**Fixed-wing VTOL survey drone: product brief**

**Who and why**
- A rental firm hires survey aircraft to mapping crews by the week. Crews work from clearings with no runway, and every hirer handles the aircraft differently.

**What it must do**
- Take off and land vertically, with 2 minutes of hover per flight
- Cruise at 20 m/s and stay up 150 minutes
- Span 2.5 m; take-off mass 11 kg with the standard camera
- Carry up to 2 kg of payload
- Land under control if cruise power fails

**Hard use**
- 4 g in flight, and touchdown at 1.5 m/s
- −10 to 40 °C; caught in a shower, it gets home
- Rigged in the field without tools. Each packed piece fits a van floor space of 1.5 × 1.3 m.
- The hire desk changes a motor, motor controller or damaged landing gear with hand tools

**Must fit**
- Camera, 0.6 kg: body 100 × 74 × 43 mm. The lens looks down, 60 mm across and 40 mm long. A 1/4-20 thread sits in one side, 41 mm from the lens axis and 22 mm above the face that the lens stands on.
- The firm's chargers for six-cell, 22.2 V lithium packs

**Cost and making**
- 200 aircraft a year
- Build cost €8,000 without camera; all tooling within €40,000
- The maker is a small light-fabrication shop. It has no composite lay-up, and its printer takes nothing longer than 380 mm.

**Design reasoning**

## What the brief loads

The pieces add up to about 12.7 kg with the camera, and 13.3 kg with wiring, paint and glue. With 2 kg of payload in the camera's place that is 14.7 kg. This is over the 11 kg target, so I size for 14.7 kg.

- **Pull-up:** 14.7 × 9.81 × 4 = 577 N of lift.
- **Hover:** the centre of mass is expected near x 530. That is 427 mm ahead of the rear rotors in an 822 mm base, so the front pair takes 52%, or 37.5 N each.
- **Cruise:** with 0.60 m² of wing, 20 m/s needs a lift coefficient of 0.98 at 14.7 kg.

## Hovering without carrying hover power all day

| Choice | Taken | Rejected, and why |
|---|---|---|
| Flight | Four fixed lift rotors and a pusher | Multicopter: about 2.6 kW for 2.5 h is 6.5 kWh, or 29 kg of pack at 225 Wh/kg. Tilting rotors: loaded pivots that wear in hire use |
| Wing | Two panels that slide off at the pod | One piece: 2.5 m against a 1.5 m van space |
| Tail | Inverted V across two booms | Fins and tailplane: a third moving surface and servo |
| Skins | Formed sheet over carbon | Laid-up sandwich: lighter, but no lay-up here. Injection moulds for metre-long skins: beyond the tooling budget |
| Lift supply | Two packs in series, 44.4 V | 22.2 V: 115 A a side at full thrust, through 70 A root contacts |

A 38.5 Ah pack serves cruise. Two 3.7 Ah high-rate packs serve the rotors.

## A wing that comes off by hand

A 25 × 22 mm carbon tube joins the panels, with a 12 × 10 mm tube 97 mm behind it. One panel carries 45% of the lift, 260 N, about 0.50 m from the root. That gives 130 N m; over 614 mm³ it is 210 MPa, well below the 500 MPa I allow.

The tube ends near the boom rib, where a spar of two 10 × 1 mm carbon caps takes over. Lift outboard gives 62 N m there, and about 230 MPa in the caps.

A grooved pin on each panel presses down a sprung plate and locks. The root connector floats 0.5 mm each way, so the tubes carry the wing and the contacts do not.

## Plastic skins on a carbon spar

ABS moves about 0.09 mm per metre and degree more than carbon. If skins and spar were bonded all along, cold weather would load the joints. I fix them together only at the boom rib. From there to the spar's end is 0.745 m; 30 K of cooling would move a free skin 2.0 mm. The outer ribs have 2.5 mm of slip each way, and foam tape joins caps to skins.

## Booms and tail

Each boom is a 25 × 23 mm carbon tube inside a formed fairing. Full rotor thrust, 55 N at 0.33 m from the saddle, gives 18 N m, or 41 MPa in the plain tube. The tail loads it more: an allowance of 80 N on each half, 0.72 m behind the saddle, gives 58 N m, or 133 MPa. Even tripled beside a hole that stays below 500 MPa.

Two M5 bolts, 150 mm apart, hold boom to wing. They clamp through aluminium sleeves onto aluminium posts, because plastic in the clamp would creep. The tail draws onto cones with M30 hand nuts.

## Drives against their loads

| Axis | Needs | Has |
|---|---|---|
| Lift rotor, hover | 37.5 N × 0.022 m = 0.83 N m | 0.85 N m rated |
| Lift rotor, full thrust | 55 N × 0.022 m = 1.21 N m | 1.25 N m peak |
| Pusher, cruise at 14.7 kg | about 450 W at the shaft and 8,000 rpm = 0.54 N m | 0.7 N m rated |
| Aileron, 30 m/s | about 0.16 N m at the hinge | 0.5 × 22/15 = 0.73 N m |
| Ruddervator, 30 m/s | about 0.16 N m | 0.5 × 20/15 = 0.67 N m |

The 0.022 m is an estimated torque-to-thrust ratio for the 17-inch propeller. The control-surface margin covers the changed levers at both ends of travel. All rotors are direct-drive outrunners on their own ball bearings. Servos are bought with metal gears.

## Pieces, materials and processes

| Family | Material and process | What it asks of the shape |
|---|---|---|
| Pod, wing and boom shells | ABS, vacuum-formed in eight hollow tools | Draft, open halves, joining strips |
| Hatches, tail, control surfaces, root blocks, saddles | PA12, powder-printed | Under 380 mm; ways out for powder |
| Bulkheads, floors, most ribs, spar web | 3 mm birch plywood, laser-cut | Flat, with tabs and slots |
| Rear web | ABS sheet, laser-cut | Moves with the skins |
| Firewall, latches, motor plates, camera mount | 5052 aluminium, laser-cut; the mount is bent | One thickness each |
| Tail coupling cones, nuts and sockets, saddle posts | 7075 aluminium, turned | Round |
| Leg sockets and plugs, crush sleeves, coupling rings | 6061 aluminium, turned | Round |
| Latch pins | 303 stainless, turned | Round |
| Leg covers | Polypropylene foam, bought cut to shape | One section along their length |
| Tubes, caps, drives, packs, avionics | Bought | Stock sizes |

The tooling limit decides this table. Forming tools go only to the shells too large to print, and both booms share one pair.

## Leads, hoses and a second supply

Lift power and signals cross each root in one connector, run ahead of the main tube and drop into the boom. Tail leads run inside the boom tube. Air hoses rise from their mouths, so rain drains out.

Diodes feed the regulator board from the cruise pack or, through a converter, from the lift packs. If the cruise pack drops out, the avionics stay alive for a landing on the rotors.

## Building and servicing

1. Bond floors, bulkheads and leg mounts together, then close the pod shells on them.
2. Fill each lower wing skin with ribs, spar and sleeves, and close it.
3. Pin saddle and motor seats to each boom tube, close its shells, fit motors, and bolt the boom under its wing.
4. Fit avionics, camera and packs; slide on wings, then the tail; propellers last.

A lift controller drops out below on its heat sink, by two screws, and is unplugged there. Its motor then comes off upward with its plate, by four. The pusher leaves with its firewall by four, and its controller drops out below on its heat sink by four more. A leg has one screw; with the leg out, two more release its socket.

## Check against the brief

| Target | Verdict |
|---|---|
| Span 2.5 m | Met: 2,500 mm |
| 11 kg | Missed: about 13.3 kg complete. The formed skins are heavy. Yet all of them together weigh only about 2 kg, so even bought-in sandwich skins can't save the 2.3 kg: may it weigh 13.3 kg? |
| 150 minutes | Missed: about 110 at best with bare legs. 13.3 kg at 20 m/s, with an assumed lift-to-drag of 8.5 and 65% drive efficiency, draws 472 W from 855 Wh, before the avionics' share. Streamlined foam covers on the four round legs are there to cut the drag; flight tests must show by how much. With 20% left in the pack, as in hover, 150 minutes needs a lift-to-drag of 8.5 × 472 × 2.5 / (0.8 × 855) = 14.7, avionics apart. That is 6.5 N less drag, and the bare legs, 1.05 m of 25 mm tube, make only about 7 N, so I must also ask for a shorter flight: may it be 0.8 × 855 / 472 = 1.45 h, less the avionics' share? |
| 2 kg payload | Lifted on paper with 55 / 37.5 = 1.47 times front-rotor thrust, but at 97% of peak torque on an estimated ratio; to be tested, and a higher ratio needs a stronger motor |
| 2 minutes of hover | The energy is enough: 80% of 164 Wh at 2.6 kW gives 3.0 minutes at 14.7 kg. The front motors then run at 98% of their rated torque, so their heat is to be tested |
| 20 m/s | To be tested; stall is estimated at 17 m/s at 14.7 kg. Cruise is 1.18 times that, where 1.3 is usual, so turns must be limited to 30° of bank, where the stall is 17 / √cos 30° = 18.3 m/s, and the autopilot set to start the lift rotors at 18.5 m/s. Neither setting is in the model yet, and 18.5 is too near an estimated stall: both need the measured one |
| 4 g | Tubes and caps have margin, at 210 and 230 of 500 MPa; spar web and glue joints to be worked out, whole wing to be tested |
| 1.5 m/s touchdown | To be tested. Aircraft practice asks for 1.5 times, so leg mounts that bear 45 MPa and root plywood that bears 46 must stay under 30. With 3 mm webs the mounts would reach an estimated 36 MPa. Every wall is at least a quarter thicker than that, and the weakest section 1.23 times as strong: 36 / 1.23 = 29 MPa. That is 2% under the limit on an estimate, so it isn't shown: the landing load must be worked out, or the webs thickened. The screwed sockets press hardest at their ends, which only the test can show. Two 3 mm sheets at the root would reach 37 MPa; three bring 37 × 6 / 9 = 25 MPa, and the spar starts behind them with its slip |
| −10 to 40 °C | Slip is sufficient, 2.0 of 2.5 mm; cooling, and the packs' output at −10 °C, to be tested |
| Shower | To be tested: the hatches have no seals, and need gaskets if water reaches the boards |
| Landing without cruise power | Provided for; to be tested |
| Rigging without tools | Met: latches, hand nuts, thumb screws |
| Van space | Met: wing with boom is 1.36 × 1.17 m, with a propeller at its worst angle, within 1.5 × 1.3 m |
| Hand-tool repairs | Met for motors, controllers and legs. Bonded leg sockets could not be changed, so two screws hold each. Missed for a cracked leg mount, which is bonded in: it must be made to unscrew |
| Camera | Fits its thread and lens: the mount has a 62 mm lens hole, and a screw hole 41 mm from its axis and 22 mm up |
| Chargers | Met: all packs are six-cell, 22.2 V |
| 200 a year, €8,000, €40,000 | Not costed: parts, labour and the eight forming tools must be priced before release. Shared boom tools, printed small parts and bought tubes serve it |

Two trade-offs remain. Bonded shells mean that a crushed wing is replaced whole. The rear joining tube crosses above the camera, so the tail and a wing come off to change it.

To the buyer: please have the leg mounts, the wing roots and the rotor start near stall tested before any aircraft is hired out, because a broken landing or a stall could hurt someone.

design.py (build123d, millimetres) builds the pieces and their assembly, and ends with product, the parts list, where each made piece names the folder of its shop programs. Its other words: bodies: what moves as one, the first standing still; joins: how the copies of a body hold; joints: a tree, each at 0 in the pose drawn; stops: copies that meet at the end of a range; loops: pins that close a linkage; springs: their two ends; cables: drawn only; order: each copy with the way it comes from, and how far; show: about six seconds of the product at work; comes_out: pulls right out; yearly: how many are made in a year; spec: the ratings, loads, sizes and flows of such a product; drives: what moves each axis; tools: tool points with their payload; balances: it walks, flies, swims or balances. Part 1 of 5:

FILE: design.py
"""Twin-boom electric quadplane of 2.5 m span: four lift rotors, a pusher, ailerons and an inverted V tail."""

import math
from bisect import bisect
from functools import cache
from itertools import accumulate

from build123d import *


# x runs aft from the nose, z up from the floor; the left side is -y. Handed pieces are drawn for the right side.
SEAM = 0.09  # half the bond line between two skins
GAP = 0.4  # round hatches and at the wing roots
BOND = 0.1  # filled epoxy between a frame and a skin
PLAY = 0.1  # in a bonded or sliding round seat
PLY = 3
SLOT = PLY + 0.2
PILOT = 1.8  # for 2.2 tapping screws
CLEAR = {2.2: 2.5, 2.9: 3.2, 3: 3.4, 4: 4.5, 5: 5.5}
COUNTERSINK_D = 6.8  # takes the head of ISO 10642 M3
DRAFT = 1.5  # on the formed shells
STRIP_T = 0.25  # glass fibre joining strips, bonded into one shell first, so that the other lands on them
KEEL_STRIP_W, BOOM_STRIP_W = 20, 12
DOWEL_D, DOWEL_L = 3, 8

# Pod. Rows: x, half width, bottom, top, fullness above and below, height of the widest line, and the slope of the sides, which meet there in a chine
POD_WALL = 1.3  # what is left of 2 mm sheet
FRAME_WALL = POD_WALL + BOND
POD_NOSE = 40
POD_END = 920
THRUST_Z = 248
POD = [
    (0, 36, 211, 283, 2.1, 2.1, 243, 0),
    (85, 57, 190, 314, 2.55, 2.45, 251, 0.12),
    (160, 77, 170, 342, 2.65, 3.05, 269, 0.17),
    (250, 91, 154, 353, 2.55, 3.35, 290, 0.16),
    (330, 96, 149, 347, 2.5, 3.7, 309, 0.16),
    (395, 97, 148, 341, 2.65, 3.45, 320, 0.13),
    (445, 97, 148, 347, 3.6, 2.8, 318, 0.05),
    (500, 97, 148, 346, 3.85, 2.55, 312, 0.02),
    (590, 97, 150, 335, 3.8, 2.55, 308, 0.02),
    (685, 96, 156, 315, 3.15, 2.7, 303, 0.07),
    (770, 78, 171, 303, 3.05, 3.1, 286, 0.17),
    (850, 55, 193, 291, 2.65, 2.9, 269, 0.17),
    (POD_END - 10, 32, 216, 280, 2, 2, THRUST_Z, 0),
    (POD_END + 5, 27, 221, 275, 2, 2, THRUST_Z, 0),
]
STUB_Y = 60  # where the wing stub starts inside the pod
STUB_FAIRING = (1.6, 0.7)  # its depth at the wing, and its slope

# Hatch outlines in plan: x, half width, corner radius
HATCH_WALL = 1.2
HATCH_SLOPES = (-8, 9)  # the front and the rear one's fall aft
FRONT_HATCH = [(84, 43, 16), (170, 63, 300), (270, 73, 500), (413, 77, 45)]
REAR_HATCH = [(482, 66, 12), (700, 68, 400), (790, 54, 10)]
HATCH_RIB_X, HATCH_RIB_Y, HATCH_RIB_H = (515, 780), 24, 4.5
HATCH_LOW = 266  # both hatches and their frames lie above this
LIP, LIP_LAP, LIP_WALL = 4.5, 8, 1.4
CATCH_XY = ((381, -42), (769, 0))
CATCH_PAD = (26, 18, 5.5)
CATCH_SCREWS = (18, 11)
TONGUE_X, TONGUE_W, TONGUE_T = (85, 96, 122), 14, 1.8  # tip, step and root
HINGE_Y = 36
HINGE, HINGE_PIN_Z = (32, 14, 1), 1.7
HATCH_OPEN = 170
ANTENNA_XY = (313, 11)
GNSS_X, GNSS_D = 816, 48
GNSS_LEAD_XY, GNSS_LEAD_HOLE = (814, -45), 5
BUTTON_XY = (432, 10)
SMA_D, BUTTON_D = 6.35, 7
PITOT_D, PITOT_L = 3, 14  # the pitot's mouth and the two static ports are flush
STATIC_X = 70  # where the nose's overpressure has fallen to nothing
PORT_FLANGE = (8, 1)  # bonded to the inside of the shell
POD_VENT = (810, 24, 18)  # x, y and size of the air outlets and drains in the belly

# Frames and floors inside the pod
NOSE_FRAME_X, MAIN_FRAME_X, REAR_FRAME_X = 125, 475, 802
FRAME_TOP = 262
FLOOR_Z = 210
TAB, TAB_Y = 16, (24, 56)
BATTERY_WINDOWS = [(163, 50, 60), (229, 60, 66), (305, 46, 84), (417, 68, 84)]  # x, length and width
REAR_WINDOWS = [(498, 0, 26, 80), (625, 0, 28, 66), (720, 0, 56, 60), (778, 0, 28, 70)]  # x, y, length and width
STRAP_W, STRAP_T = 20, 1.5
LIFT_PACK = (138, 43, 42)
LIFT_X = NOSE_FRAME_X + PLY / 2 + 1 + LIFT_PACK[0] / 2
CRUISE_PACK = (184, 110, 93)
PACK_HANDLE = (-15, 70, 14)  # its middle, length and height
PACK_STOP_X, PACK_STOP, PACK_STOP_TABS = 465, (104, 30), 42
PACK_BAY = 191  # from the sill to the stop; it takes packs of 182 to 186
PACK_PAD = (80, 20, 10)  # foam on the stop, which holds the pack against the sill
PLUG_FRAME_X = PACK_STOP_X - PACK_BAY - PLY
CRUISE_X = PLUG_FRAME_X + PLY / 2 + CRUISE_PACK[0] / 2
CRUISE_STRAPS = (CRUISE_X - 62, CRUISE_X + 32)
PLUG_FRAME_TOP, PLUG_FRAME_SILL = 311, 10
LIFT_PLUG, CRUISE_PLUG = (26, 13), (22, 10.5)  # QS8-S and XT90-S
PACK_PLUG_L, PACK_SOCKET_L, PACK_SOCKET_OUT = 18, 20, 6.5  # the socket's mouth stands this far ahead of the frame
PACK_FLANGE, PACK_FLANGE_HOLES = (41, 15, 2.5), 35
PLUG_Y, PLUG_Z = 67, (246, 288)
PACK_SOCKETS = [(-PLUG_Y, PLUG_Z[0]), (-PLUG_Y, PLUG_Z[1]), (PLUG_Y, PLUG_Z[1])]  # the two lift packs, in series, and the cruise pack
CABLE_SLOT = (71, 276, 20, 46)  # y, z, width and height
SENSE_BOARD = (42, 66)
SENSE_Y, SENSE_Z = (-24, 24), 260  # lift and cruise
SENSE_HOLES = [(-17, 0), (17, 0)]
SENSE_PADS = (16, 28)  # plus and minus side by side, in at the top and out below
LEAD_HOLE = 4.8  # takes one 10 AWG lead, or two of 12 AWG
SENSE_PLUG = (0, -27)
SENSE_TAP = (11.5, -28)  # a fused outlet for the regulator board
SENSE_REST = -22  # a post behind the plug
BOARD_T = 1.6
BOARD_POST = 6
REGULATOR_BOARD = (96, 80)
REGULATOR_X = 708
REGULATOR_HOLES = (88, 72)
REGULATOR_INLETS = (18, -18)  # y of the cruise and the standby supply; all plugs lie flat, at the board's ends
REGULATOR_ROWS = (-27, -9, 9, 27)  # left servos, 12 V, 5 V, right servos
STANDBY, STANDBY_XY = (36, 18, 9), (564, -68)
CAMERA_X = 564
CAMERA = (74, 100, 43)
CAMERA_FRONT, TRIPOD_Z = -41, 22  # the side with the tripod thread; it is fitted facing aft
TRIPOD_D, TRIPOD_HOLE = 6.35, 6.8  # 1/4-20
LENS_D, LENS_L = 60, 40
DAMPERS, DAMPER_D, DAMPER_H = (94, 96), 10, 12
MOUNT_T, MOUNT_EDGE = 2, 6
MOUNT_FLANGE = (56, 34)
BELLY_D = 80  # clears a 35 mm lens, and lets cooling air in
TRAY_X, TRAY_HALF = (622, 758), 58
TRAY_POSTS = [(x, y) for x in (632, 748) for y in (-46, 46)]
TRAY_POST = 28
TRAY_Z = FLOOR_Z + TRAY_POST + PLY
AUTOPILOT, AUTOPILOT_X, AUTOPILOT_PAD = (85, 44, 13), 668, 4
RADIO, RADIO_Y = (52, 28, 13), 41  # the satellite receiver has the same case
TRAY_WINDOWS = [(668, 0, 50, 22), (730, 0, 36, 70)]  # x, y, length and width
AIRSPEED, AIRSPEED_Z, NIPPLE_L = (20, 22, 9), 250, 6
FIREWALL_D, FIREWALL_T = 58, 3
FIREWALL_PCD, FIREWALL_EAR = 57, 8  # its screws lie outside the motor, which comes off with it
PUSHER_FLANGE, PUSHER_BORE, PUSHER_LAP, STRINGER_W = 7, 53, 35, 14
SHELL_END = POD_END - FIREWALL_T - PUSHER_FLANGE - BOND
PUSHER_PCD, VENT_PCD = 30, 40
GROMMET_R, GROMMET_D, GROMMET_BORE = 19, 11, 8.5  # below the axis, for the motor's leads

# The pusher's controller lies on a heat sink in the belly, with its fins in the airstream
PUSHER_ESC = (72, 34, 15)
COOLER_X, COOLER_SEAT = 747, 2  # its middle, and how far its base lies above the keel
COOLER, COOLER_FINS, COOLER_FIN = (84, 50, 1.5), (2.4, 7.2, 12, 16.8), (1.2, 6)
COOLER_SCREWS = (64, 43)
COOLER_WINDOW, COOLER_OPENING = (90, 56, 5.5), (78, 36, 3)  # in the shells and in the frame
COOLER_RIM_H, COOLER_LAP = 6, 6

LEG_X = (350, 665)
LEG_SWING = (-3, 16)  # the rear feet stand aft and wide, so that it stands with the packs out and one wing on
LEG_D = 25
LEG_TOP_Y = 14
LEG_SPLAY = (46.5, 55)
LEG_L = (264, 315)  # from the centre of its foot
SOCKET_D, SOCKET_L = 27.6, 70
SOCKET_FLOOR, SOCKET_SCREWS = 2, [(-6, 0), (6, 0)]  # its end wall, and the screws that hold it in the mount
LEG_COVER = (2, 62)  # its foam round the tube, and how far its tail lies behind the leg's axis
LEG_SCREW_Z, LEG_SCREW_HOLE = 8, 3.2  # from the socket's mouth; the leg slides out when the screw is drawn
LEG_WALL, LEG_PLUG_BORE, LEG_PLUG_L = 1, 13, 8  # bonded in the tube; it takes the screw
LEG_BOSS_D, LEG_BOSS_L, LEG_BOSS_FLOOR = (42, 46), 66, 6  # the shell cuts it off; the socket is held over 35 to 46
LEG_PLATE, LEG_WEB, LEG_FLANGE = (40, 96, 4), 4, (30, 90, 5)
LEG_BEAM_H = (54, 48)
LEG_WAY_D, LEG_WAY_Z = 11, (167, 169)  # for the leads under the floors

# Wing, in its own frame: x aft from the root's leading edge, z from the chord plane. Rows: y, leading edge, trailing edge, thickness factor
ROOT_Y = 103
HALF_SPAN = 1250
INCIDENCE = 2.3
WING_AT = Location((382, 0, 317), (0, INCIDENCE, 0))
WING_SHEET, WING_WALL = {1: 1, -1: 1.1}, {1: 0.93, -1: 1.03}  # the curved upper skin and the flat lower one: the sheet, and what is left of it
WING_BOND = 0.19
RIB_WALL = {side: wall + WING_BOND for side, wall in WING_WALL.items()}
WING = [
    (ROOT_Y, 0, 304, 1),
    (415, 31, 311, 1),
    (700, 68, 317, 1),
    (900, 104, 322, 1),
    (1090, 159, 326, 1),
    (1188, 204, 332, 1),
    (1232, 246, 336, 0.9),
    (HALF_SPAN, 289, 337, 0.5),
]
UPPER_CURVE = (0.2, 0.2, -0.19)  # the section's shape terms, 12.5% thick
LOWER_CURVE = (0.13, -0.2, 0.11)
TRAILING_EDGE = 0.7  # each skin's share of the edge
AILERON_Y = (550, 1092)
AILERON_X = (262, 293)
AILERON_DROOP = 15
AILERON_TRAVEL = 20
AILERON_SERVO = 100  # from the aileron's inner end
AILERON_HORN = 22
AILERON_JOINT, AILERON_SPIGOT = 370, 12

# Inside the wing
RIB_Y = (260, 552, 740, 920, 1085)
SPAR_X, SPAR_SWEEP, SPAR_END = 137, 5, 1160
CAP_W, CAP_T = 10, 1
SPAR_TAPE_W, SPAR_TAPE_T = 6, 1.1  # acrylic foam, which bears a slip of three times its thickness
SPAR_SLIP = 2.5  # the room for the skins and their ribs to move along the spar, each way
ROOT_RIB_PLAY = 0.3  # it slides on the sleeves
DOUBLER_X, DOUBLER_NUT_HOLE = 94, 13  # the root doubler starts behind the plug's nut, and clears a socket wrench on the pin's nut
REAR_WEB_T = 1.5
NOSE_STRIP_W, NOSE_STRIP_T, NOSE_STRIP_GAP = 20, 0.8, 0.5
RIB_NOSE = 12  # the ribs start behind the nose strips
WEB_HOLE_Y = 485  # for the aileron's lead
WEB_HOLE_PITCH, WEB_HOLE_SHARE = 24, 0.42  # lightening holes, where the shear is low, and their size over the spar's depth
WEB_HOLES = [WEB_HOLE_Y, *(y for y0, y1 in ((ROOT_Y, RIB_Y[0]), *zip(RIB_Y[1:], (*RIB_Y[2:], SPAR_END))) for y in range(y0 + WEB_HOLE_PITCH, y1 - 16, WEB_HOLE_PITCH))]
WEB_AHEAD = 8  # of the hinge line
MAIN_JOINER = dict(x=118, z=8.8, d=25, wall=1.5, half=405, sleeve=425)
REAR_JOINER = dict(x=215, z=7.5, d=12, wall=1, half=255, sleeve=264)
SLEEVE_WALL = 1
SLEEVE_STOP_T = 8
BLOCK_Y = (80, 101.2)
BLOCK_X = (30, 230)
POD_SLEEVE_HALF = 86
LOCK_Y, LOCK_INSERT_Z, LOCK_SKIN_Z, LOCK_L = 92, 27.9, 29.5, 6
ROOT_PLUG_X, ROOT_PLUG_Z = 62, 6.5
DSUB_FLANGE, DSUB_HOLES = (53, 12.5, 0.8), 47  # D-sub shell size 3 (DB), IEC 60807-3
DSUB_SHELL, DSUB_BODY, DSUB_MATED = (39, 8.4, 5.9), (41, 10.6, 4.5), 6.5
DSUB_CONTACTS, DSUB_SIGNALS, DSUB_CUP = (-15, 8, 15), -3.5, 14  # 13W3: coaxial, plus and minus; the ten small ones between them
FLOAT, FLOAT_BUSH_D = 0.5, 3.4
SOCKET_SEAT_Y = ROOT_Y - 2 * DSUB_FLANGE[2] - DSUB_MATED
BOOM_BLOCK_W = 16
DROP_X = 443  # where the boom's leads leave the wing, from the nose

# Wing latch
LATCH_X, LATCH_Y = 152, 96.5
LATCH_HEAD = (42, 19)
LATCH_HEAD_Z = 24
LATCH_STEM, LATCH_FOOT_Z = 28, 5
LATCH_T = 3
LATCH_HOLE_D, LATCH_HOLE_PITCH, LATCH_HOLE_Z = 5, 12, 36
LATCH_TRAVEL = 3.2
PIN_X, PIN_Z = 148, 12
PIN_D, PIN_NECK, PIN_SPARE = 8, 5, 0.5
PIN_TIP, PIN_CONE = 2.4, 13
STOP_X, STOP_Y, STOP_Z = 160, 88.5, 14
SPRING_D, SPRING_WIRE, SPRING_L, SPRING_FREE = 5, 0.5, 8, 10.5

# Hinges and linkages, in a control surface's frame: y along the hinge, x aft, z out of the hinged skin
HINGE_GAP = 0.6
END_GAP = 0.8
NOSE_BEVEL = 32
TAPE_T, TAPE_LEG = 0.2, 4.5
SURFACE_WALL = 0.85
HORN_X, HORN_T = 3, 2.5
ROD_L, ROD_D, ROD_BEND, ROD_LEG = 55, 2, 3, 8.5
ROD_Y = 4.5
ARM_L = 15
SERVO = (30, 30, 10)
SERVO_FRONT, SERVO_Y = -7, 3
SERVO_EARS = [(-10, 18), (26, 18)]
SERVO_DEPTH = 6.6  # from the skin's outside to the servo's axis
SERVO_TILT = (2.5, 3)  # in the wing and in the tail
SERVO_BAY = (8, 15, 44, 40)  # centre and size of the opening
COVER_SCREWS = [(x, y) for x in (-17, 33) for y in (-15, 38)]
COVER = (8, 11.5, 58, 61)  # centre and size
COVER_T = 1
FAIRING_Y = 1
FAIRING = [(-30, 3, 2), (-16, 10, 12), (0, 12, 15.5), (45, 12, 16)]  # x, half width, height

# Booms, about their own tube. Rows as for the pod, without a chine
BOOM_Y, BOOM_Z = 415, 275
BOOM_WALL = 0.9  # what is left of 1.5 sheet above and 1.2 below
BOOM_NOSE = 62
BOOM_END = 1105
BOOM = [
    (70, 30, -21, 23, 3.2, 2.2, 0),
    (135, 30, -21, 23, 3.2, 2.2, 0),
    (175, 27, -20, 25, 3, 2.2, 0),
    (235, 21, -18, 26, 2.4, 2.2, 0),
    (350, 20, -18, 27, 2.3, 2.2, 0),
    (395, 20, -18, 34, 2.6, 2.2, 0),
    (440, 20, -18, 44, 3.2, 2.2, 0),
    (640, 20, -18, 40, 3.2, 2.2, 0),
    (705, 20, -18, 28, 2.5, 2.2, 0),
    (860, 21, -18, 26, 2.4, 2.2, 0),
    (920, 27, -19, 24, 3, 2.2, 0),
    (957, 30, -20, 23, 3.2, 2.2, 0),
    (995, 26, -19, 21, 3, 2.2, 0),
    (1040, 15.5, -15.5, 15.5, 2.1, 2, 0),
    (BOOM_END + 5, 13.8, -13.8, 13.8, 2, 2, 0),
]
SADDLE_Z = 28.2  # the flat under the wing
SADDLE_RAMP = [(396, 46), (414, 35.5), (432, 31), (456, SADDLE_Z)]
SADDLE_WINDOW = (531, 198, 29)  # under the wing: its middle, length and width
SADDLE_RING_L, SADDLE_FOOT_L, SADDLE_DOWEL_X, TROUGH_T = 26, 6, 490, 1
ROTOR_X = (135, 957)
ROTOR_TURN = ((-42, 30), (25, 22))  # left and right, front and rear
PAD_Z, PAD_R = 18, 37
BOLT_X = (467, 617)
BOLT_L = (45, 35)
CRUSH_D, CRUSH_FLANGE = 10, (14, 1.5)
CRUSH_L = (36, 24)
COLUMN_D = 15
POST_D, POST_L, POST_FLANGE = 12, 15, (16, 2)
TUBE_D, TUBE_WALL = 25, 1
TUBE_X = (108, 1250)  # it runs on through the boom as its spine
TUBE_HOLE_X, TUBE_HOLE_D = 730, 9  # for the tail's leads
TUBE_FIT = 0.3  # of the printed rings on it
BOOM_PLUG, BOOM_PLUG_X = (16, 8.2, 16), 568  # XT60
SIGNAL_PLUG, SIGNAL_PLUG_X = (14, 6, 11), 516
BOOM_EARS, SIGNAL_EARS = (27, 7, 3), (20, 5, 2)  # at the mouths of their sockets
CLIP_POST = (2.5, 3)  # along and across the boom
CUP_D, CUP_L = 4.3, 4
ESC, ESC_X = (50, 22, 7), 42  # under the tube, this far from its motor toward the wing
SINK, SINK_Z = (80, 26, 1.2), -19.8  # the controller's heat sink, in the boom's belly under the rotor
SINK_FINS, SINK_FIN, SINK_SCREWS = (3.5, 7.5, 11.5), (1.2, 3), 71
VENT_X, VENT_D = (520, 570), 6  # drains
PLATE_D, PLATE_T = 62, 3
PLATE_SCREWS = (60, 24)
LEAD_Y, LEAD_D = 18, 10  # passes two leads and the third one's plug
SEAT_BOSS_D = 7
ARCH_X, ARCH_L, SINK_BOSS = 62, 8, (10, 7)
MOTOR_D, MOTOR_H, MOTOR_PCD = 58, 28, 25
CAP_HOLES, CAP_HOLE_D = 41, 4
HUB_H, HUB_SCREWS = 6, 12

# Tail coupling, along x from the tube's end
RING_X, RING_L, RING_D = -47, 13, 27
NUT_D, NUT_X = 36, (-18, 24)
THREAD_D, THREAD_PITCH, THREAD_X = 30, 1.5, (6, 20)
FLANGE_D, FLANGE_T = 27.5, 4
CONE_D, CONE_X = (22, 18), (6, 18)
DRAG_CORD, DRAG_GROOVE = 1.5, (-9, -7)  # an O-ring on the tube keeps the nut from shaking loose
SOCKET_END = 52
SPIGOT_D, SPIGOT_L = 22, 30
TAIL_PLUG_D, TAIL_PLUG_X = 14, (2, 19.5, 38)
COUPLING_BORE = 19.5
TAIL_PLUG_KEY = 4

# Tail, from its leading edge
TAIL_X = 1307
TAIL_CHORD = 173
TAIL_CURVE = (0.15, -0.08, 0.05)  # a symmetric section, 10% thick
TAIL_SLOPE = 45
TAIL_TOP_Y = 100
TAIL_WALL, PANEL_WALL = 0.85, 1.1  # of the top and the feet, and of the long panels
PANEL = (BOOM_Y - TAIL_TOP_Y) / math.cos(math.radians(TAIL_SLOPE))
TAIL_Z = BOOM_Z + PANEL * math.sin(math.radians(TAIL_SLOPE))
PANEL_AT = Location((TAIL_X, TAIL_TOP_Y, TAIL_Z), (-TAIL_SLOPE, 0, 0))  # y runs down the panel
FOOT_D = 28
FOOT_HOLLOW = [(12.7, 122), (11.3, 140), (7.5, 165), (4, 171), (0, 171)]  # radius and x, inside the foot's tapered end
RUDDER_X = 126
RUDDER_Y = (20, 398)
RUDDER_TRAVEL = 25
RUDDER_SERVO = 275
RUDDER_HORN = 20
TAIL_RIB_Y = (100, 190, 370)
TAIL_SPAR = dict(x=40, d=8, wall=1, y=(24, 425))
TAIL_SPIGOT = 15
TAIL_ANTENNA_X = 52

# Propellers. Rows: radius, leading edge, trailing edge, thickness
LIFT_BLADE = [(9, 7, -7, 5), (30, 11, -11, 5), (55, 17, -29, 4), (85, 19, -33, 3.4), (130, 17, -27, 2.8), (175, 13, -19, 2), (205, 9, -14, 1.4), (216, -1, -13, 1)]
LIFT_PITCH = 147
PUSHER_BLADE = [(9, 7, -7, 9), (30, 11, -11, 7), (60, 16, -17, 5), (95, 16, -17, 3.8), (140, 12, -13, 2.6), (175, 7, -8, 1.7), (190, 2, -6, 1)]
PUSHER_PITCH = 203
PUSHER_TURN = 3
PUSHER_D, PUSHER_L, PUSHER_HUB = 50, 42, 12
SPINNER_D, SPINNER_L = 28, 20


# ---------------------------------------------------------------- lofted forms

def even(rows, count, sizes):
    """Rows at even steps, on curves that pass through the given ones and never overshoot them."""
    steps = [math.hypot(b[0] - a[0], max(abs(b[i] - a[i]) for i in sizes)) for a, b in zip(rows, rows[1:])]
    rates = [[(v - u) / h for u, v in zip(a, b)] for a, b, h in zip(rows, rows[1:], steps)]
    slopes = [rates[0], *([2 * p * q / (p + q) if p * q > 0 else 0 for p, q in zip(a, b)] for a, b in zip(rates, rates[1:])), rates[-1]]
    out = []
    for i in range(count):
        s, k = i * sum(steps) / (count - 1), 0
        while k < len(steps) - 1 and s > steps[k]:
            s, k = s - steps[k], k + 1
        t, h = s / steps[k], steps[k]
        out.append(tuple((1 + 2 * t) * (1 - t) ** 2 * a + t * (1 - t) ** 2 * h * p + t * t * (3 - 2 * t) * b + t * t * (t - 1) * h * q
                         for a, b, p, q in zip(rows[k], rows[k + 1], slopes[k], slopes[k + 1])))
    return out


def between(rows, at):
    """The row at a place between two of the given ones."""
    k = min(max(bisect([r[0] for r in rows], at), 1), len(rows) - 1)
    t = (at - rows[k - 1][0]) / (rows[k][0] - rows[k - 1][0])
    return tuple(a + t * (b - a) for a, b in zip(rows[k - 1], rows[k]))


def oval(x, half, z0, z1, above, below, mid, lean=0.0, crown=0.0):
    """A section across x, of two superellipses that meet at the widest line. lean is the slope of its sides, crown that of its top and bottom."""
    edges = []
    for high, power in ((z1 - mid, above), (z0 - mid, below)):
        turns = [k * math.pi / 400 for k in range(401)]
        unit = [(math.copysign(abs(math.cos(t)) ** (2 / power), math.cos(t)), round(math.sin(t), 9) ** (2 / power)) for t in turns]
        fine = [Vector(x, (half - lean * abs(high) * v) * u, mid + (high - math.copysign(crown * half * abs(u), high)) * v) for u, v in unit]
        run = [0, *accumulate((b - a).length for a, b in zip(fine, fine[1:]))]
        spots = [(bisect(run, s := run[-1] * k / 12) - 1, s) for k in range(1, 12)]
        points = [fine[0], *(fine[i] + (fine[i + 1] - fine[i]) * ((s - run[i]) / (run[i + 1] - run[i])) for i, s in spots), fine[-1]]
        ways = [Vector(0, -lean, way * math.copysign(1, high)) * (run[-1] / 12) for way in (1, -1)]
        edges.append(Edge.make_spline(points, ways, parameters=list(range(13)), scale=False))
    return Wire(edges)


def hull_rows(rows, nose, wall, count):
    """A hull's rows with a domed nose, set in by a wall."""
    dome = [(rows[0][0] + nose * (1 - math.sqrt(1 - f * f)), rows[0][1] * f, *(rows[0][6] + (z - rows[0][6]) * f for z in rows[0][2:4]), *rows[0][4:])
            for f in (0.15, 0.3, 0.45, 0.6, 0.75, 0.88)]
    laid = even(dome + rows[1:], count, (1, 2, 3))
    out = []
    for k, row in enumerate(laid):
        a, b = laid[max(k - 1, 0)], laid[min(k + 1, count - 1)]
        slope = [(b[i] - a[i]) / (b[0] - a[0]) * way for i, way in ((1, 1), (2, -1), (3, 1))]
        lean = min(slope[0], 3) * max(0, 1 - k / 4)
        aft = wall * lean / math.hypot(1, lean)
        step = [wall * math.hypot(1, min(s, 3)) - aft * min(s, 3) for s in slope]
        out.append((row[0] + aft, row[1] - step[0], row[2] + step[1], row[3] - step[2], *row[4:]))
    return out


SLOPE = math.tan(math.radians(DRAFT))


@cache
def pod_rows(wall):
    """Under a flat deck the inside is less full, so that the shoulders keep their wall."""
    return [(x, half, z0, z1, above * min(1, 1 - wall / (z1 - mid) + wall / half), below, mid, lean) for x, half, z0, z1, above, below, mid, lean in hull_rows(POD, POD_NOSE, wall, 56)]


@cache
def pod_form(wall=0.0):
    return Solid.make_loft([oval(*row, crown=SLOPE) for row in pod_rows(wall)])


def pod_half_width(x, z, wall):
    _, half, z0, z1, above, below, mid, lean = between(pod_rows(wall), x)
    high, power, u = (z1 - mid, above, 1) if z > mid else (mid - z0, below, 1)
    for _ in range(4):
        v = abs(z - mid) / (high - SLOPE * half * u)
        u = (1 - v ** power) ** (1 / power)
    return (half - lean * high * v) * u


def pod_top(x, y, wall):
    _, half, _, z1, above, _, mid, lean = between(pod_rows(wall), x)
    high, v = z1 - mid, 1
    for _ in range(4):
        u = y / (half - lean * high * v)
        v = (1 - u ** above) ** (1 / above)
    return mid + (high - SLOPE * half * u) * v


def pod_section(x, wall):
    """The pod's section as a face to sketch on: y across, z up."""
    return Plane.YZ.offset(x).to_local_coords(Face(oval(x, *between(pod_rows(wall), x)[1:], crown=SLOPE)))


@cache
def on_pod(x, y, wall=0.0):
    """A place on top of the pod, with z along the surface's normal."""
    point, normal = max(pod_form(wall).find_intersection_points(Axis((x, y, 0), (0, 0, 1))), key=lambda hit: hit[0].Z)
    return Plane(point, Vector(0, 1, 0).cross(normal), normal).location


def on_hatch(at, u, v):
    """A place beside one on top of the pod and parallel to it, where the curved surface lies."""
    x, y, _ = (at * Pos(u, v)).position
    return at * Pos(u, v, (at.inverse() * on_pod(x, y)).position.Z + PLAY / 2)


@cache
def beside_pod(x, z):
    """A place on the pod's right side, with z along the surface's normal."""
    point, normal = max(pod_form().find_intersection_points(Axis((x, 0, z), (0, 1, 0))), key=lambda hit: hit[0].Y)
    return Plane(point, normal.cross(Vector(0, 0, 1)), normal).location


@cache
def boom_form(wall=0.0):
    """Lofted in three lengths, which meet where the boom is plain."""
    wires = [oval(*row, lean=SLOPE) for row in hull_rows(BOOM, BOOM_NOSE, wall, 72)]
    nose, *rest = (Solid.make_loft(wires[a:b + 1]) for a, b in ((0, 17), (17, 48), (48, 71)))
    return nose.fuse(*rest).solid()


def ordinate(curve, u):
    """Height of a wing section over its chord, for a chord of one."""
    return math.sqrt(u) * (1 - u) * (curve[0] + curve[1] * u + curve[2] * u * u)


def profile(curve, start, end, factor=1.0, wall=0.0, reach=1.0):
    """Points (x, height) of one side of a wing section from nose to tail, set in by a wall."""
    def point(u):
        return start + u * (end - start), (end - start) * factor * ordinate(curve, u) + TRAILING_EDGE * u

    points = [(start + 0.9 * wall, -wall)]
    for k in range(1, 13):
        u = reach * (k / 12) ** 2
        (x, z), (x0, z0) = point(u), point(u - 1e-5)
        run = math.hypot(x - x0, z - z0)
        points.append((x + wall * (z - z0) / run, z - wall * (x - x0) / run))
    return points


def spline(points):
    return Edge.make_spline([Vector(p) for p in points], parameters=list(range(len(points))))


CURVES = {1: UPPER_CURVE, -1: LOWER_CURVE}
WING_ROWS = even(WING, 200, (1, 2))


def wing_height(side, x, y, wall=0.0):
    """z of the upper (1) or lower (-1) surface, or of one that lies a wall further in."""
    _, start, end, factor = between(WING_ROWS, y)
    high = lambda u: (end - start) * factor * ordinate(CURVES[side], u) + TRAILING_EDGE * u
    u = (x - start) / (end - start)
    return side * (high(u) - wall * math.hypot(1, (high(u) - high(u - 1e-4)) / (1e-4 * (end - start))))


def tail_height(x):
    return TAIL_CHORD * ordinate(TAIL_CURVE, x / TAIL_CHORD) + TRAILING_EDGE * x / TAIL_CHORD


@cache
def wing_form(side, wall=0.0):
    """The upper (1) or lower (-1) half of the wing, carried on 3 past the chord plane and 5 past the root."""
    wires = []
    for y, start, end, factor in even([between(WING, ROOT_Y - 5), *WING[1:-1], (HALF_SPAN - wall, *WING[-1][1:])], 44, (1, 2)):
        rake = min(1.3, between(WING_ROWS, y)[1] - between(WING_ROWS, y - 1)[1])
        points = [(x, y, side * z) for x, z in profile(CURVES[side], start + wall * (math.hypot(1, rake) - 1), end, factor, wall)]
        skirt = [points[-1], (points[-1][0] + 0.2, y, -side * (3 + wall)), (points[0][0] - 0.2, y, -side * (3 + wall)), points[0]]
        wires.append(Wire([spline(points), *(Edge.make_line(a, b) for a, b in zip(skirt, skirt[1:]))]))
    return Solid.make_loft(wires)


def closed_section(tops, bottoms):
    """A wing section from its two sides, each given from nose to tail."""
    ends = [(tops[k], bottoms[k]) for k in (0, -1) if math.dist(tops[k], bottoms[k]) > 1e-6]
    return Wire([spline(tops), spline(bottoms), *(Edge.make_line(a, b) for a, b in ends)])


def wing_section(y, x0, x1, walls, reach=0.0, rim=0.0):
    """The wing's section between two x, inside the upper (1) and the lower (-1) wall and a rim, and clear of them over reach to each side."""
    xs = [x0 + (x1 - x0) * (k / 14) ** 1.6 for k in range(15)]
    sides = [[(x, side * min(side * wing_height(side, x, y + d, walls[side] + rim) for d in (-reach, reach))) for x in xs] for side in (1, -1)]
    return Face(closed_section(*sides))


@cache
def stub_form(wall=0.0):
    """The wing's root section, carried into the pod with draft, and with a fairing under its trailing edge."""
    def section(y, start, end, factor):
        fairing = lambda x: (STUB_FAIRING[0] + STUB_FAIRING[1] * (ROOT_Y - GAP - y) - 0.2 * wall) * ((x - start) / (end - start)) ** 6
        return closed_section(*([(start + wall, y, 0), *((x, y, side * z - (side < 0) * fairing(x)) for x, z in profile(CURVES[side], start, end, factor, wall, 1 - wall / (end - start))[1:])]
                                for side in (1, -1)))

    _, start, end, _ = WING[0]
    return Solid.make_loft([section(STUB_Y + wall, start - 10, end + 12, 0.97), section(ROOT_Y - GAP - wall, start, end, 1)], ruled=True).moved(WING_AT)


def tail_section(place, wall=0.0, end=None):
    """The tail's section, each point (x, z) put where place gives; the room inside it runs to end."""
    if not wall:
        points = profile(TAIL_CURVE, 0, TAIL_CHORD)
    else:
        xs = [2 * wall + 1 + (end - 2 * wall - 1) * (k / 12) ** 2 for k in range(13)]
        points = [(x, tail_height(x) - wall * math.hypot(1, (tail_height(x) - tail_height(x - 0.01)) / 0.01)) for x in xs]
    return closed_section(*([tuple(place(x, side * z)) for x, z in points] for side in (1, -1)))


def blade(rows, pitch, hand):
    """One blade along x; with hand 1 it pulls toward +z when it turns anticlockwise."""
    wires = []
    for r, lead, trail, thick in even(rows, 40, (1, 2)):
        angle = math.atan(pitch / (2 * math.pi * max(r, 55))) * min(1, (r - rows[0][0]) / 46)

        def at(u, rise):
            s = lead + u * (trail - lead)
            return r, hand * (s * math.cos(angle) - rise * thick * math.sin(angle)), s * math.sin(angle) + rise * thick * math.cos(angle)

        wires.append(closed_section([at(*p) for p in ((0, 0), (0.08, 0.36), (0.3, 0.55), (0.65, 0.4), (1, 0))],
                                    [at(*p) for p in ((0, 0), (0.08, -0.3), (0.3, -0.45), (0.65, -0.3), (1, 0))]))
    return Solid.make_loft(wires)


def slab(x0, x1, y0, y1, z0, z1):
    return Solid.make_box(x1 - x0, y1 - y0, z1 - z0, Plane((x0, y0, z0)))


def half_section(points):
    """The face that a turned piece is revolved from: points (radius, z)."""
    return Face(Wire.make_polygon([(r, 0, z) for r, z in points]))


def grid(sizes):
    """The four corners of a centred rectangle."""
    return [(i * sizes[0] / 2, j * sizes[1] / 2) for i in (-1, 1) for j in (-1, 1)]


def ring(d, count=4, start=45):
    return [(d / 2 * math.cos(a := math.radians(start + 360 * k / count)), d / 2 * math.sin(a)) for k in range(count)]


def left(at):
    """The mirror image of a place, for a piece that is itself mirrored or symmetric about its XZ plane."""
    p, o = at.position, at.orientation
    return Location((p.X, -p.Y, p.Z), (-o.X, o.Y, -o.Z))


def both(*places):
    """Places on the right side, after their mirror images on the left."""
    return [*map(left, places), *places]


def mirrored(shape):
    with BuildPart() as part:
        add(shape)
        mirror(about=Plane.XZ, mode=Mode.REPLACE)
    return part.part


# ---------------------------------------------------------------- places

UPRIGHT = (Align.CENTER, Align.CENTER, Align.MIN)
HANGING = (Align.CENTER, Align.CENTER, Align.MAX)
FLIP = Rot(180, 0, 0)
FRONT_HATCH_AT, REAR_HATCH_AT = (Rot(0, slope, 0) for slope in HATCH_SLOPES)
AFT, FORWARD = Rot(0, 90, 0), Rot(0, -90, 0)  # a piece's z along +x and -x
OUTWARD, INWARD = Rot(-90, 0, 0), Rot(90, 0, 0)  # a piece's z along +y and -y
ACROSS = Rot(0, 0, 90)  # a plate's x along +y

LEG_TOPS = [Location((x, LEG_TOP_Y, LEG_D / 2 + length * math.cos(math.radians(splay))), (0, 0, -swing)) * Rot(splay, 0, 0) for x, swing, splay, length in zip(LEG_X, LEG_SWING, LEG_SPLAY, LEG_L)]
KEEL = [between(pod_rows(0.0), COOLER_X + k * COOLER[0] / 2)[2] for k in (-1, 0, 1)]
COOLER_AT = Location((COOLER_X, 0, KEEL[1] + COOLER_SEAT), (0, -math.degrees(math.atan2(KEEL[2] - KEEL[0], COOLER[0])), 0))
BOOM_AT = Pos(0, BOOM_Y, BOOM_Z)
COUPLING_AT = BOOM_AT * Pos(TUBE_X[1], 0, 0) * AFT
SPAR_AT = Location((SPAR_X, ROOT_Y, 0), (0, 0, 90 - SPAR_SWEEP))  # x along the spar
HINGE_SWEEP = math.degrees(math.atan2(AILERON_X[1] - AILERON_X[0], AILERON_Y[1] - AILERON_Y[0]))
HINGE_ENDS = [Vector(x, y, wing_height(1, x, y)) for x, y in zip(AILERON_X, AILERON_Y)]
HINGE_WAY = (HINGE_ENDS[1] - HINGE_ENDS[0]).normalized()
AILERON_L = (HINGE_ENDS[1] - HINGE_ENDS[0]).length
HINGE_AFT = HINGE_WAY.cross(Vector(0, 0, 1))
AILERON_AT = Plane(HINGE_ENDS[0], HINGE_AFT, HINGE_AFT.cross(HINGE_WAY)).location  # in the wing's frame
RUDDER_L = RUDDER_Y[1] - RUDDER_Y[0]
RUDDER_AT = Pos(RUDDER_X, RUDDER_Y[0], tail_height(RUDDER_X))  # in the panel's frame
IN_WING = WING_AT.inverse()
DROP = (IN_WING * BOOM_AT * Pos(DROP_X, 0, SADDLE_Z)).position
DROP_AT = Pos(DROP_X, BOOM_Y, (WING_AT * Pos(DROP.X, BOOM_Y, wing_height(-1, DROP.X, BOOM_Y))).position.Z - 0.1) * Rot(0, 6, 0)  # square to the lower skin
SEATS = [Pos(x, 0, 0) * Rot(0, 0, turn) for x, turn in zip(ROTOR_X, (0, 180))]  # in the boom's frame, x toward the wing


def spar_x(y):
    return SPAR_X + (y - ROOT_Y) * math.tan(math.radians(SPAR_SWEEP))


def web_x(y):
    return AILERON_X[0] - WEB_AHEAD + (y - AILERON_Y[0]) * math.tan(math.radians(HINGE_SWEEP))


WEB_AT = Location((web_x(ROOT_Y), ROOT_Y, 0), (0, 0, 90 - HINGE_SWEEP))


def servo_place(surface, along, tilt, underside):
    """The servo's axis at its arm, in a control surface's frame; underside gives z of the skin that it lies on."""
    middle = (surface * Pos(HORN_X - ROD_L + SERVO_BAY[0], along + SERVO_BAY[1], 0)).position
    depth = middle.Z - underside(middle.X, middle.Y)
    return Pos(HORN_X - ROD_L, along, SERVO_DEPTH - depth - SERVO_BAY[0] * math.sin(math.radians(tilt))) * Rot(0, -tilt, 0)


AILERON_SERVO_AT = servo_place(AILERON_AT, AILERON_SERVO, SERVO_TILT[0], lambda x, y: wing_height(-1, x, y) - 0.7)
RUDDER_SERVO_AT = servo_place(RUDDER_AT, RUDDER_SERVO, SERVO_TILT[1], lambda x, y: -tail_height(x) - 0.1)


def linkage(servo, horn, droop):
    """Places of the servo's arm, the pushrod and the horn's eye, with the surface drooped."""
    pivot = servo.position
    eye = Rot(0, droop, 0) * Pos(HORN_X, pivot.Y, -horn)
    way = eye.position - pivot
    swing = math.degrees(math.atan2(way.X, -way.Z) - math.acos((ARM_L ** 2 + way.length ** 2 - ROD_L ** 2) / (2 * ARM_L * way.length)))
    arm = Pos(pivot) * Rot(0, -swing, 0)
    pin = (arm * Pos(0, 0, -ARM_L)).position
    rod = eye.position - pin
    return arm, Pos(pin) * Rot(0, -math.degrees(math.atan2(rod.Z, rod.X)), 0), eye


# ---------------------------------------------------------------- pod shells and hatches

def hatch_plan(corners, grow=0.0):
    """A hatch's outline in plan, set out by grow."""
    with BuildSketch() as plan:
        Polygon(*[(x, -y) for x, y, _ in corners], *[(x, y) for x, y, _ in reversed(corners)], align=None)
        for x, y, radius in corners:
            fillet([v for v in plan.vertices() if math.dist((v.X, abs(v.Y)), (x, y)) < 0.01], radius)
        if grow:
            offset(amount=grow)
    return plan.face().moved(Pos(0, 0, HATCH_LOW))


def latch_slot():
    """The slot in the stub's top, in plan."""
    middle = (WING_AT * Pos(LATCH_X, LATCH_Y, LATCH_HEAD_Z)).position
    with BuildSketch(Plane((middle.X, middle.Y, middle.Z - 8))) as slot:
        SlotOverall(LATCH_HEAD[0] + 5, LATCH_T + 1)
    return slot.sketch.face()


def root_window(y):
    """The opening for the root connector, in the wing's frame."""
    with BuildSketch(Plane((ROOT_PLUG_X, y, ROOT_PLUG_Z), (1, 0, 0), (0, 1, 0))) as window:
        RectangleRounded(DSUB_FLANGE[0] + 4 * FLOAT, DSUB_FLANGE[1] + 4 * FLOAT, 2.5)
    return window.sketch.face()


def cooler_window(grow=0.0):
    """The opening for the pusher's heat sink, in plan below the belly."""
    length, width, corner = COOLER_WINDOW
    with BuildSketch(Plane((COOLER_X, 0, KEEL[0] - 10))) as window:
        RectangleRounded(length + 2 * grow, width + 2 * grow, corner + grow)
    return window.sketch.face()


def pod_holes(side):
    """Drilled holes of the right shell (1), or of the left one (-1) drawn as a right one: place with z outward, size, depth to each side."""
    root = lambda x, z: WING_AT * Pos(x, ROOT_Y, z) * OUTWARD
    return [
        *[(root(j["x"], j["z"]), sleeve_d(j) + 0.5, 5) for j in (MAIN_JOINER, REAR_JOINER)],
        (root(PIN_X, PIN_Z), PIN_D + 2 * PIN_SPARE, 5),
        (root(STOP_X, STOP_Z), 3.5, 5),
        (WING_AT * Pos(MAIN_JOINER["x"], LOCK_Y, wing_height(1, MAIN_JOINER["x"], ROOT_Y)), CLEAR[3], 5),
        *[(at * Pos(0, 0, -46) * FLIP, SOCKET_D + 0.4, 16) for at in LEG_TOPS],
        (Location((*POD_VENT[:2], between(POD, POD_VENT[0])[2] + 7), (205, 0, 0)), POD_VENT[2], 12),
        (Pos(0, 0, POD[0][6]) * FORWARD, PITOT_D + 0.2, 6),
        (beside_pod(STATIC_X, POD[0][6]), PITOT_D + 0.2, 4),
        (on_pod(*BUTTON_XY), BUTTON_D + 0.2, 4) if side > 0 else (on_pod(GNSS_LEAD_XY[0], -GNSS_LEAD_XY[1]), GNSS_LEAD_HOLE, 4),
    ]


@cache
def pod_outside(wall=0.0):
    with BuildPart() as form:
        add(pod_form(wall))
        add(stub_form(wall))
    return form.part


@cache
def pod_shell():
    with BuildPart() as room:
        add(pod_outside(POD_WALL))
        under_stub = (WING_AT * Pos(LATCH_X, LATCH_Y, wing_height(-1, LATCH_X, ROOT_Y))).position
        fillet(min(room.edges(), key=lambda edge: (edge @ 0.5 - under_stub).length), 2)  # the sheet rounds off over this corner
    with BuildPart() as shell:
        add(pod_outside())
        add(slab(-5, SHELL_END, SEAM, ROOT_Y + 5, 100, 400), mode=Mode.INTERSECT)
        add(room.part, mode=Mode.SUBTRACT)
        for corners in (FRONT_HATCH, REAR_HATCH):
            extrude(hatch_plan(corners, GAP), 100, mode=Mode.SUBTRACT)
        extrude(latch_slot(), 20, mode=Mode.SUBTRACT)
        extrude(root_window(ROOT_Y - 5).moved(WING_AT), 10, mode=Mode.SUBTRACT)
        extrude(cooler_window(), 45, mode=Mode.SUBTRACT)
        with Locations((CAMERA_X, 0, POD[6][2])):
            Cylinder(BELLY_D / 2, 40, mode=Mode.SUBTRACT)
    return shell.part


def drilled(shape, holes):
    with BuildPart() as part:
        add(shape)
        add([Solid.make_cylinder(d / 2, 2 * depth, Plane(at).offset(-depth)) for at, d, depth in holes], mode=Mode.SUBTRACT)
    return part.part


def make_right_pod_shell():
    return drilled(pod_shell(), pod_holes(1))


def make_left_pod_shell():
    return mirrored(drilled(pod_shell(), pod_holes(-1)))


def keel_strip(*lengths):
    """Inside the pod's seam. lengths: from x, to x, and up to what height."""
    with BuildPart() as strip:
        add([slab(x0, x1, -KEEL_STRIP_W / 2, KEEL_STRIP_W / 2, 100, top) for x0, x1, top in lengths])
        add(pod_form(FRAME_WALL), mode=Mode.INTERSECT)
        add(pod_form(FRAME_WALL + STRIP_T), mode=Mode.SUBTRACT)
    return strip.part


def make_front_keel_strip():
    return keel_strip((4, CAMERA_X - BELLY_D / 2 - 1, POD[0][6]))


def make_rear_keel_strip():
    return keel_strip((CAMERA_X + BELLY_D / 2 + 1, COOLER_X - COOLER_WINDOW[0] / 2 - COOLER_LAP - 1, FLOOR_Z))


def make_crown_strip():
    with BuildPart() as strip:
        add(keel_strip((4, FRONT_HATCH[0][0] - LIP_LAP - 1, 400)))
        split(bisect_by=Plane.XY.offset(POD[0][6]))
    return strip.part


def levelled(shape, at):
    """A piece of the pod in its own frame, which lies along its slope."""
    with BuildPart() as part:
        with Locations(at.inverse()):
            add(shape)
    return part.part


def hatch(corners):
    with BuildPart() as lid:
        add(pod_form())
        extrude(hatch_plan(corners), 100, mode=Mode.INTERSECT)
        add(pod_form(HATCH_WALL), mode=Mode.SUBTRACT)
    return lid.part


def catch_holes(k):
    catch = on_pod(*CATCH_XY[k])
    return [(catch, CLEAR[3], 3), *[(catch * Pos(u, v), CLEAR[2.2], 3) for u, v in grid(CATCH_SCREWS)]]


def make_front_hatch():
    tip, step, root = TONGUE_X
    line = lambda wall, x0, x1: [(x, pod_top(x, TONGUE_W / 2, wall)) for x in (x0, (x0 + x1) / 2, x1)]
    under_lip = FRAME_WALL + LIP_WALL + 0.5
    with BuildPart() as lid:
        add(hatch(FRONT_HATCH))
        with BuildSketch(Plane.XZ):  # the tongue hooks under the frame's lip
            Polygon(*line(under_lip + TONGUE_T, tip, root - 8), *line(HATCH_WALL / 2, root, step), *line(under_lip, step, tip), align=None)
        extrude(amount=TONGUE_W / 2, both=True)
    return levelled(drilled(lid.part, [*catch_holes(0), (on_pod(*ANTENNA_XY), SMA_D + 0.25, 3)]), FRONT_HATCH_AT)


def make_rear_hatch():
    line = lambda wall: [(x, pod_top(x, HATCH_RIB_Y, wall)) for x in range(*HATCH_RIB_X, 20)]
    with BuildPart() as lid:
        add(hatch(REAR_HATCH))
        with BuildSketch(*[Plane.XZ.offset(side * HATCH_RIB_Y) for side in (-1, 1)]):
            add(Face(closed_section(line(HATCH_WALL / 2), [(x, z - HATCH_RIB_H) for x, z in line(HATCH_WALL / 2)])))
        extrude(amount=HATCH_WALL / 2, both=True)
    return levelled(drilled(lid.part, catch_holes(1)), REAR_HATCH_AT)


# ---------------------------------------------------------------- wing skins

def aileron_bay(wall=0.0):
    bay = slab(-HINGE_GAP - wall, 80, -END_GAP - wall, AILERON_L + END_GAP + wall, -30, 10)
    return bay.fillet(1.5 + wall, bay.edges().filter_by(Axis.Z)).moved(AILERON_AT)

@cache
def wing_outside(side, wall=0.0):
    with BuildPart() as form:
        add(wing_form(side, wall))
        add(aileron_bay(wall), mode=Mode.SUBTRACT)
        if side < 0:  # a flat land for the servo's cover
            with BuildSketch(Plane(AILERON_AT * AILERON_SERVO_AT).offset(wall - SERVO_DEPTH)):
                with Locations(COVER[:2]):
                    RectangleRounded(COVER[2] + 3 - 2 * wall, COVER[3] + 3 - 2 * wall, 5 - wall)
            extrude(amount=2, taper=-45 if wall else 0)
    return form.part


def wing_holes(side):
    """Drilled holes of the upper (1) or lower (-1) skin."""
    out = Location() if side > 0 else FLIP
    holes = []
    for x in BOLT_X:
        at = IN_WING * Pos(x, BOOM_Y, BOOM_Z + SADDLE_Z)
        holes.append((at * Pos(0, 0, wing_height(side, at.position.X, BOOM_Y) - at.position.Z) * out, COLUMN_D + 0.5, 5))
    if side < 0:
        holes += [(AILERON_AT * AILERON_SERVO_AT * Pos(x, y, -SERVO_DEPTH) * out, CLEAR[2.2], 3) for x, y in COVER_SCREWS]
        holes.append((IN_WING * DROP_AT * out, GROMMET_D, 4))
    return holes


def servo_opening():
    """The servo's bay, in plan below the skin."""
    bay = (AILERON_AT * AILERON_SERVO_AT * Pos(*SERVO_BAY[:2], -SERVO_DEPTH)).position
    with BuildSketch(Plane((bay.X, bay.Y, -15))) as opening:
        RectangleRounded(*SERVO_BAY[2:], 3, rotation=-HINGE_SWEEP)
    return opening.sketch.face()


@cache
def wing_skin(side):
    with BuildPart() as skin:
        add(wing_outside(side))
        add(slab(-10, 350, ROOT_Y, HALF_SPAN + 5, *sorted((side * SEAM, side * 40))), mode=Mode.INTERSECT)
        add(wing_outside(side, WING_WALL[side]), mode=Mode.SUBTRACT)
        if side < 0:
            extrude(servo_opening(), 20, mode=Mode.SUBTRACT)
    return drilled(skin.part, wing_holes(side))


def make_right_upper_wing_skin():
    return wing_skin(1)


def make_right_lower_wing_skin():
    return wing_skin(-1)


def make_left_upper_wing_skin():
    return mirrored(wing_skin(1))


def make_left_lower_wing_skin():
    return mirrored(wing_skin(-1))


def nose_line(y, depth):
    """Round the wing's nose, so far inside the bond line, from above to below."""
    _, nose, end, factor = between(WING_ROWS, y)
    sides = []
    for side, wall in RIB_WALL.items():
        wall += depth
        start = nose + wall * (math.hypot(1, nose - between(WING_ROWS, y - 1)[1]) - 1)
        edge = spline([(x, y, side * z) for x, z in profile(CURVES[side], start, end, factor, wall)])
        run = [p for k in range(200) if side * (p := edge @ (k / 2000 * 300 / (end - start))).Z > 0]
        along = [0, *accumulate((b - a).length for a, b in zip(run, run[1:]))]
        sides.append([run[bisect(along, share * NOSE_STRIP_W / 2) - 1] for share in (0, 0.2, 0.45, 0.72, 1)])
    return [*sides[0][:0:-1], Vector(max(points[0].X for points in sides) + BOND, y, 0), *sides[1][1:]]


@cache
def nose_strip(k):
    """A third of the nylon channel that both skins lap on at the leading edge; the printer takes no more than 380."""
    start, steps = ROOT_Y + PLY + NOSE_STRIP_GAP, 7
    length = (SPAR_END - start) / 3
    ys = [start + k * length + (length - NOSE_STRIP_GAP) * i / steps for i in range(steps + 1)]
    with BuildPart() as strip:
        add(Solid.make_loft([closed_section(*([tuple(p) for p in nose_line(y, t)] for t in (0, NOSE_STRIP_T))) for y in ys]))
    return strip.part


def make_right_inner_nose_strip():
    return nose_strip(0)


def make_right_middle_nose_strip():
    return nose_strip(1)


def make_right_outer_nose_strip():
    return nose_strip(2)


def make_left_inner_nose_strip():
    return mirrored(nose_strip(0))


def make_left_middle_nose_strip():
    return mirrored(nose_strip(1))


def make_left_outer_nose_strip():
    return mirrored(nose_strip(2))


# ---------------------------------------------------------------- boom shells

@cache
def boom_outside(wall=0.0):
    """The boom with its two motor pads and the saddle under the wing."""
    with BuildPart() as form:
        add(boom_form(wall))
        with Locations(*[(x, 0, PAD_Z - wall) for x in ROTOR_X]):
            Cone(PAD_R + wall * 0.3, PAD_R + wall * 0.3 + 20, 14, align=UPRIGHT, mode=Mode.SUBTRACT)
        with BuildSketch(Plane.XZ):
            Polygon(*[(x, z - wall * 1.05) for x, z in SADDLE_RAMP[:-1]], (SADDLE_RAMP[-1][0], SADDLE_Z - wall), (760, SADDLE_Z - wall), (760, 60), (SADDLE_RAMP[0][0], 60), align=None)
        extrude(amount=40, both=True, mode=Mode.SUBTRACT)
    return form.part


def boom_holes(side):
    if side < 0:
        return [(Pos(x, 0, between(BOOM, x)[2]) * FLIP, VENT_D, 4) for x in VENT_X]
    return [
        *[(Pos(x + u, v, PAD_Z), SEAT_BOSS_D + 0.5, 3) for x in ROTOR_X for u, v in grid(PLATE_SCREWS)],
        *[(at * Pos(0, LEAD_Y, PAD_Z), LEAD_D, 4) for at in SEATS],
    ]


def boom_windows(side):
    """Above, under the wing: for the saddle's posts and the plugs. Below: for the two heat sinks."""
    with BuildSketch(Plane.XY.offset(SADDLE_Z - 3 if side > 0 else -10)) as windows:
        if side > 0:
            with Locations((SADDLE_WINDOW[0], 0)):
                RectangleRounded(*SADDLE_WINDOW[1:], 4)
        else:
            with Locations(*[at * Pos(ESC_X, 0, 0) for at in SEATS]):
                RectangleRounded(SINK[0] + 2.4, SINK[1] + 1.4, 2.5)
    return windows.sketch


def boom_shell(side):
    with BuildPart() as shell:
        add(boom_outside())
        add(slab(60, BOOM_END, -40, 40, *sorted((side * SEAM, side * 60))), mode=Mode.INTERSECT)
        add(boom_outside(BOOM_WALL), mode=Mode.SUBTRACT)
        extrude(boom_windows(side), side * 15, mode=Mode.SUBTRACT)
    return drilled(shell.part, boom_holes(side))


def make_upper_boom_shell():
    return boom_shell(1)


def make_lower_boom_shell():
    return boom_shell(-1)


def make_boom_strip():
    """Along one side of the boom's seam, round the nose and back along the other."""
    with BuildPart() as strip:
        add(slab(60, BOOM[-2][0], -40, 40, -BOOM_STRIP_W / 2, BOOM_STRIP_W / 2))
        add(boom_form(BOOM_WALL + BOND), mode=Mode.INTERSECT)
        add(boom_form(BOOM_WALL + BOND + STRIP_T), mode=Mode.SUBTRACT)
    return strip.part


# ---------------------------------------------------------------- control surfaces

def wedge(y, chord, drop, thick, wall=0.0):
    """A control surface's section: hinged at its top, with a bevelled nose, and its trailing edge drop below the hinge."""
    top, bevel = (TRAILING_EDGE - drop) / chord, math.tan(math.radians(NOSE_BEVEL))
    under = (thick - drop - TRAILING_EDGE) / chord
    nose = HINGE_GAP + wall / math.cos(math.radians(NOSE_BEVEL))
    x0 = (nose + bevel * wall) / (1 + bevel * top)
    x1 = (nose + bevel * (thick - wall)) / (1 + bevel * under)
    end = min(chord, (thick - 2 * wall - 1.2) / (under - top))
    return Face(Wire.make_polygon([(x0, y, top * x0 - wall), (end, y, top * end - wall), (end, y, under * end - thick + wall), (x1, y, under * x1 - thick + wall)]))


def control_surface(ends, along, horn):
    """A hollow wedge, open at both ends, with the horn under it. ends: (y, chord, drop, thickness) twice."""
    thick = between(ends, along)[3]
    with BuildPart() as surface:
        loft([wedge(*end) for end in ends])
        with BuildSketch(Plane((0, along, 0), (1, 0, 0), (0, -1, 0))):
            with Locations((HORN_X, -horn)):
                Circle(3.6)
            with Locations((12, 2 - thick), (22, 3.5 - thick)):
                Circle(1)
            make_hull()
            with Locations((HORN_X, -horn)):
                Circle(ROD_D / 2 + 0.1, mode=Mode.SUBTRACT)
        extrude(amount=HORN_T / 2, both=True)
        loft([wedge(*between(ends, y), SURFACE_WALL) for y in (ends[0][0] - 1, ends[1][0] + 1)], mode=Mode.SUBTRACT)
    return surface.part


AILERON_ENDS = [(y, between(WING_ROWS, p.Y)[2] - p.X, p.Z, p.Z - wing_height(-1, p.X, p.Y)) for y, p in zip((0, AILERON_L), HINGE_ENDS)]


def aileron_length(y0, y1, wall=0.0):
    return Solid.make_loft([wedge(*between(AILERON_ENDS, y), wall).outer_wire() for y in (y0, y1)], ruled=True)


@cache
def make_right_inner_aileron():
    return control_surface([AILERON_ENDS[0], between(AILERON_ENDS, AILERON_JOINT - SEAM)], AILERON_SERVO, AILERON_HORN)


@cache
def make_right_outer_aileron():
    """Its spigot is bonded into the inner half; the printer takes no more than 380"""
    with BuildPart() as aileron:
        add(aileron_length(AILERON_JOINT + SEAM, AILERON_L))
        add(aileron_length(AILERON_JOINT + 2, AILERON_L + 1, SURFACE_WALL), mode=Mode.SUBTRACT)
        add(aileron_length(AILERON_JOINT - AILERON_SPIGOT, AILERON_JOINT + 1, SURFACE_WALL + BOND))
    return aileron.part


def make_left_inner_aileron():
    return mirrored(make_right_inner_aileron())


def make_left_outer_aileron():
    return mirrored(make_right_outer_aileron())


@cache
def make_right_ruddervator():
    drop = tail_height(RUDDER_X)
    return control_surface([(y, TAIL_CHORD - RUDDER_X, drop, 2 * drop) for y in (0, RUDDER_L)], RUDDER_SERVO, RUDDER_HORN)


def make_left_ruddervator():
    return mirrored(make_right_ruddervator())


def hinge_tape(length, droop):
    """The aramid strip, folded into the gap under the hinge line."""
    def on_nose(down, off):
        bevel = math.radians(NOSE_BEVEL)
        point = (Rot(0, droop, 0) * Pos(HINGE_GAP + down * math.sin(bevel) - off * math.cos(bevel), 0, -down * math.cos(bevel) - off * math.sin(bevel))).position
        return point.X, point.Z

    with BuildPart() as tape:
        with BuildSketch(Plane.XZ):
            Polygon((-HINGE_GAP, -0.3), (-HINGE_GAP, -TAPE_LEG), (TAPE_T - HINGE_GAP, -TAPE_LEG), (TAPE_T - HINGE_GAP, -0.3 - TAPE_T),
                    on_nose(0.3 + TAPE_T, TAPE_T), on_nose(TAPE_LEG, TAPE_T), on_nose(TAPE_LEG, 0), on_nose(0.3, 0), align=None)
        extrude(amount=length / 2 - 1, both=True)
    return tape.part


def make_aileron_hinge_tape():
    return hinge_tape(AILERON_L, AILERON_DROOP)


def make_ruddervator_hinge_tape():
    return hinge_tape(RUDDER_L, 0)
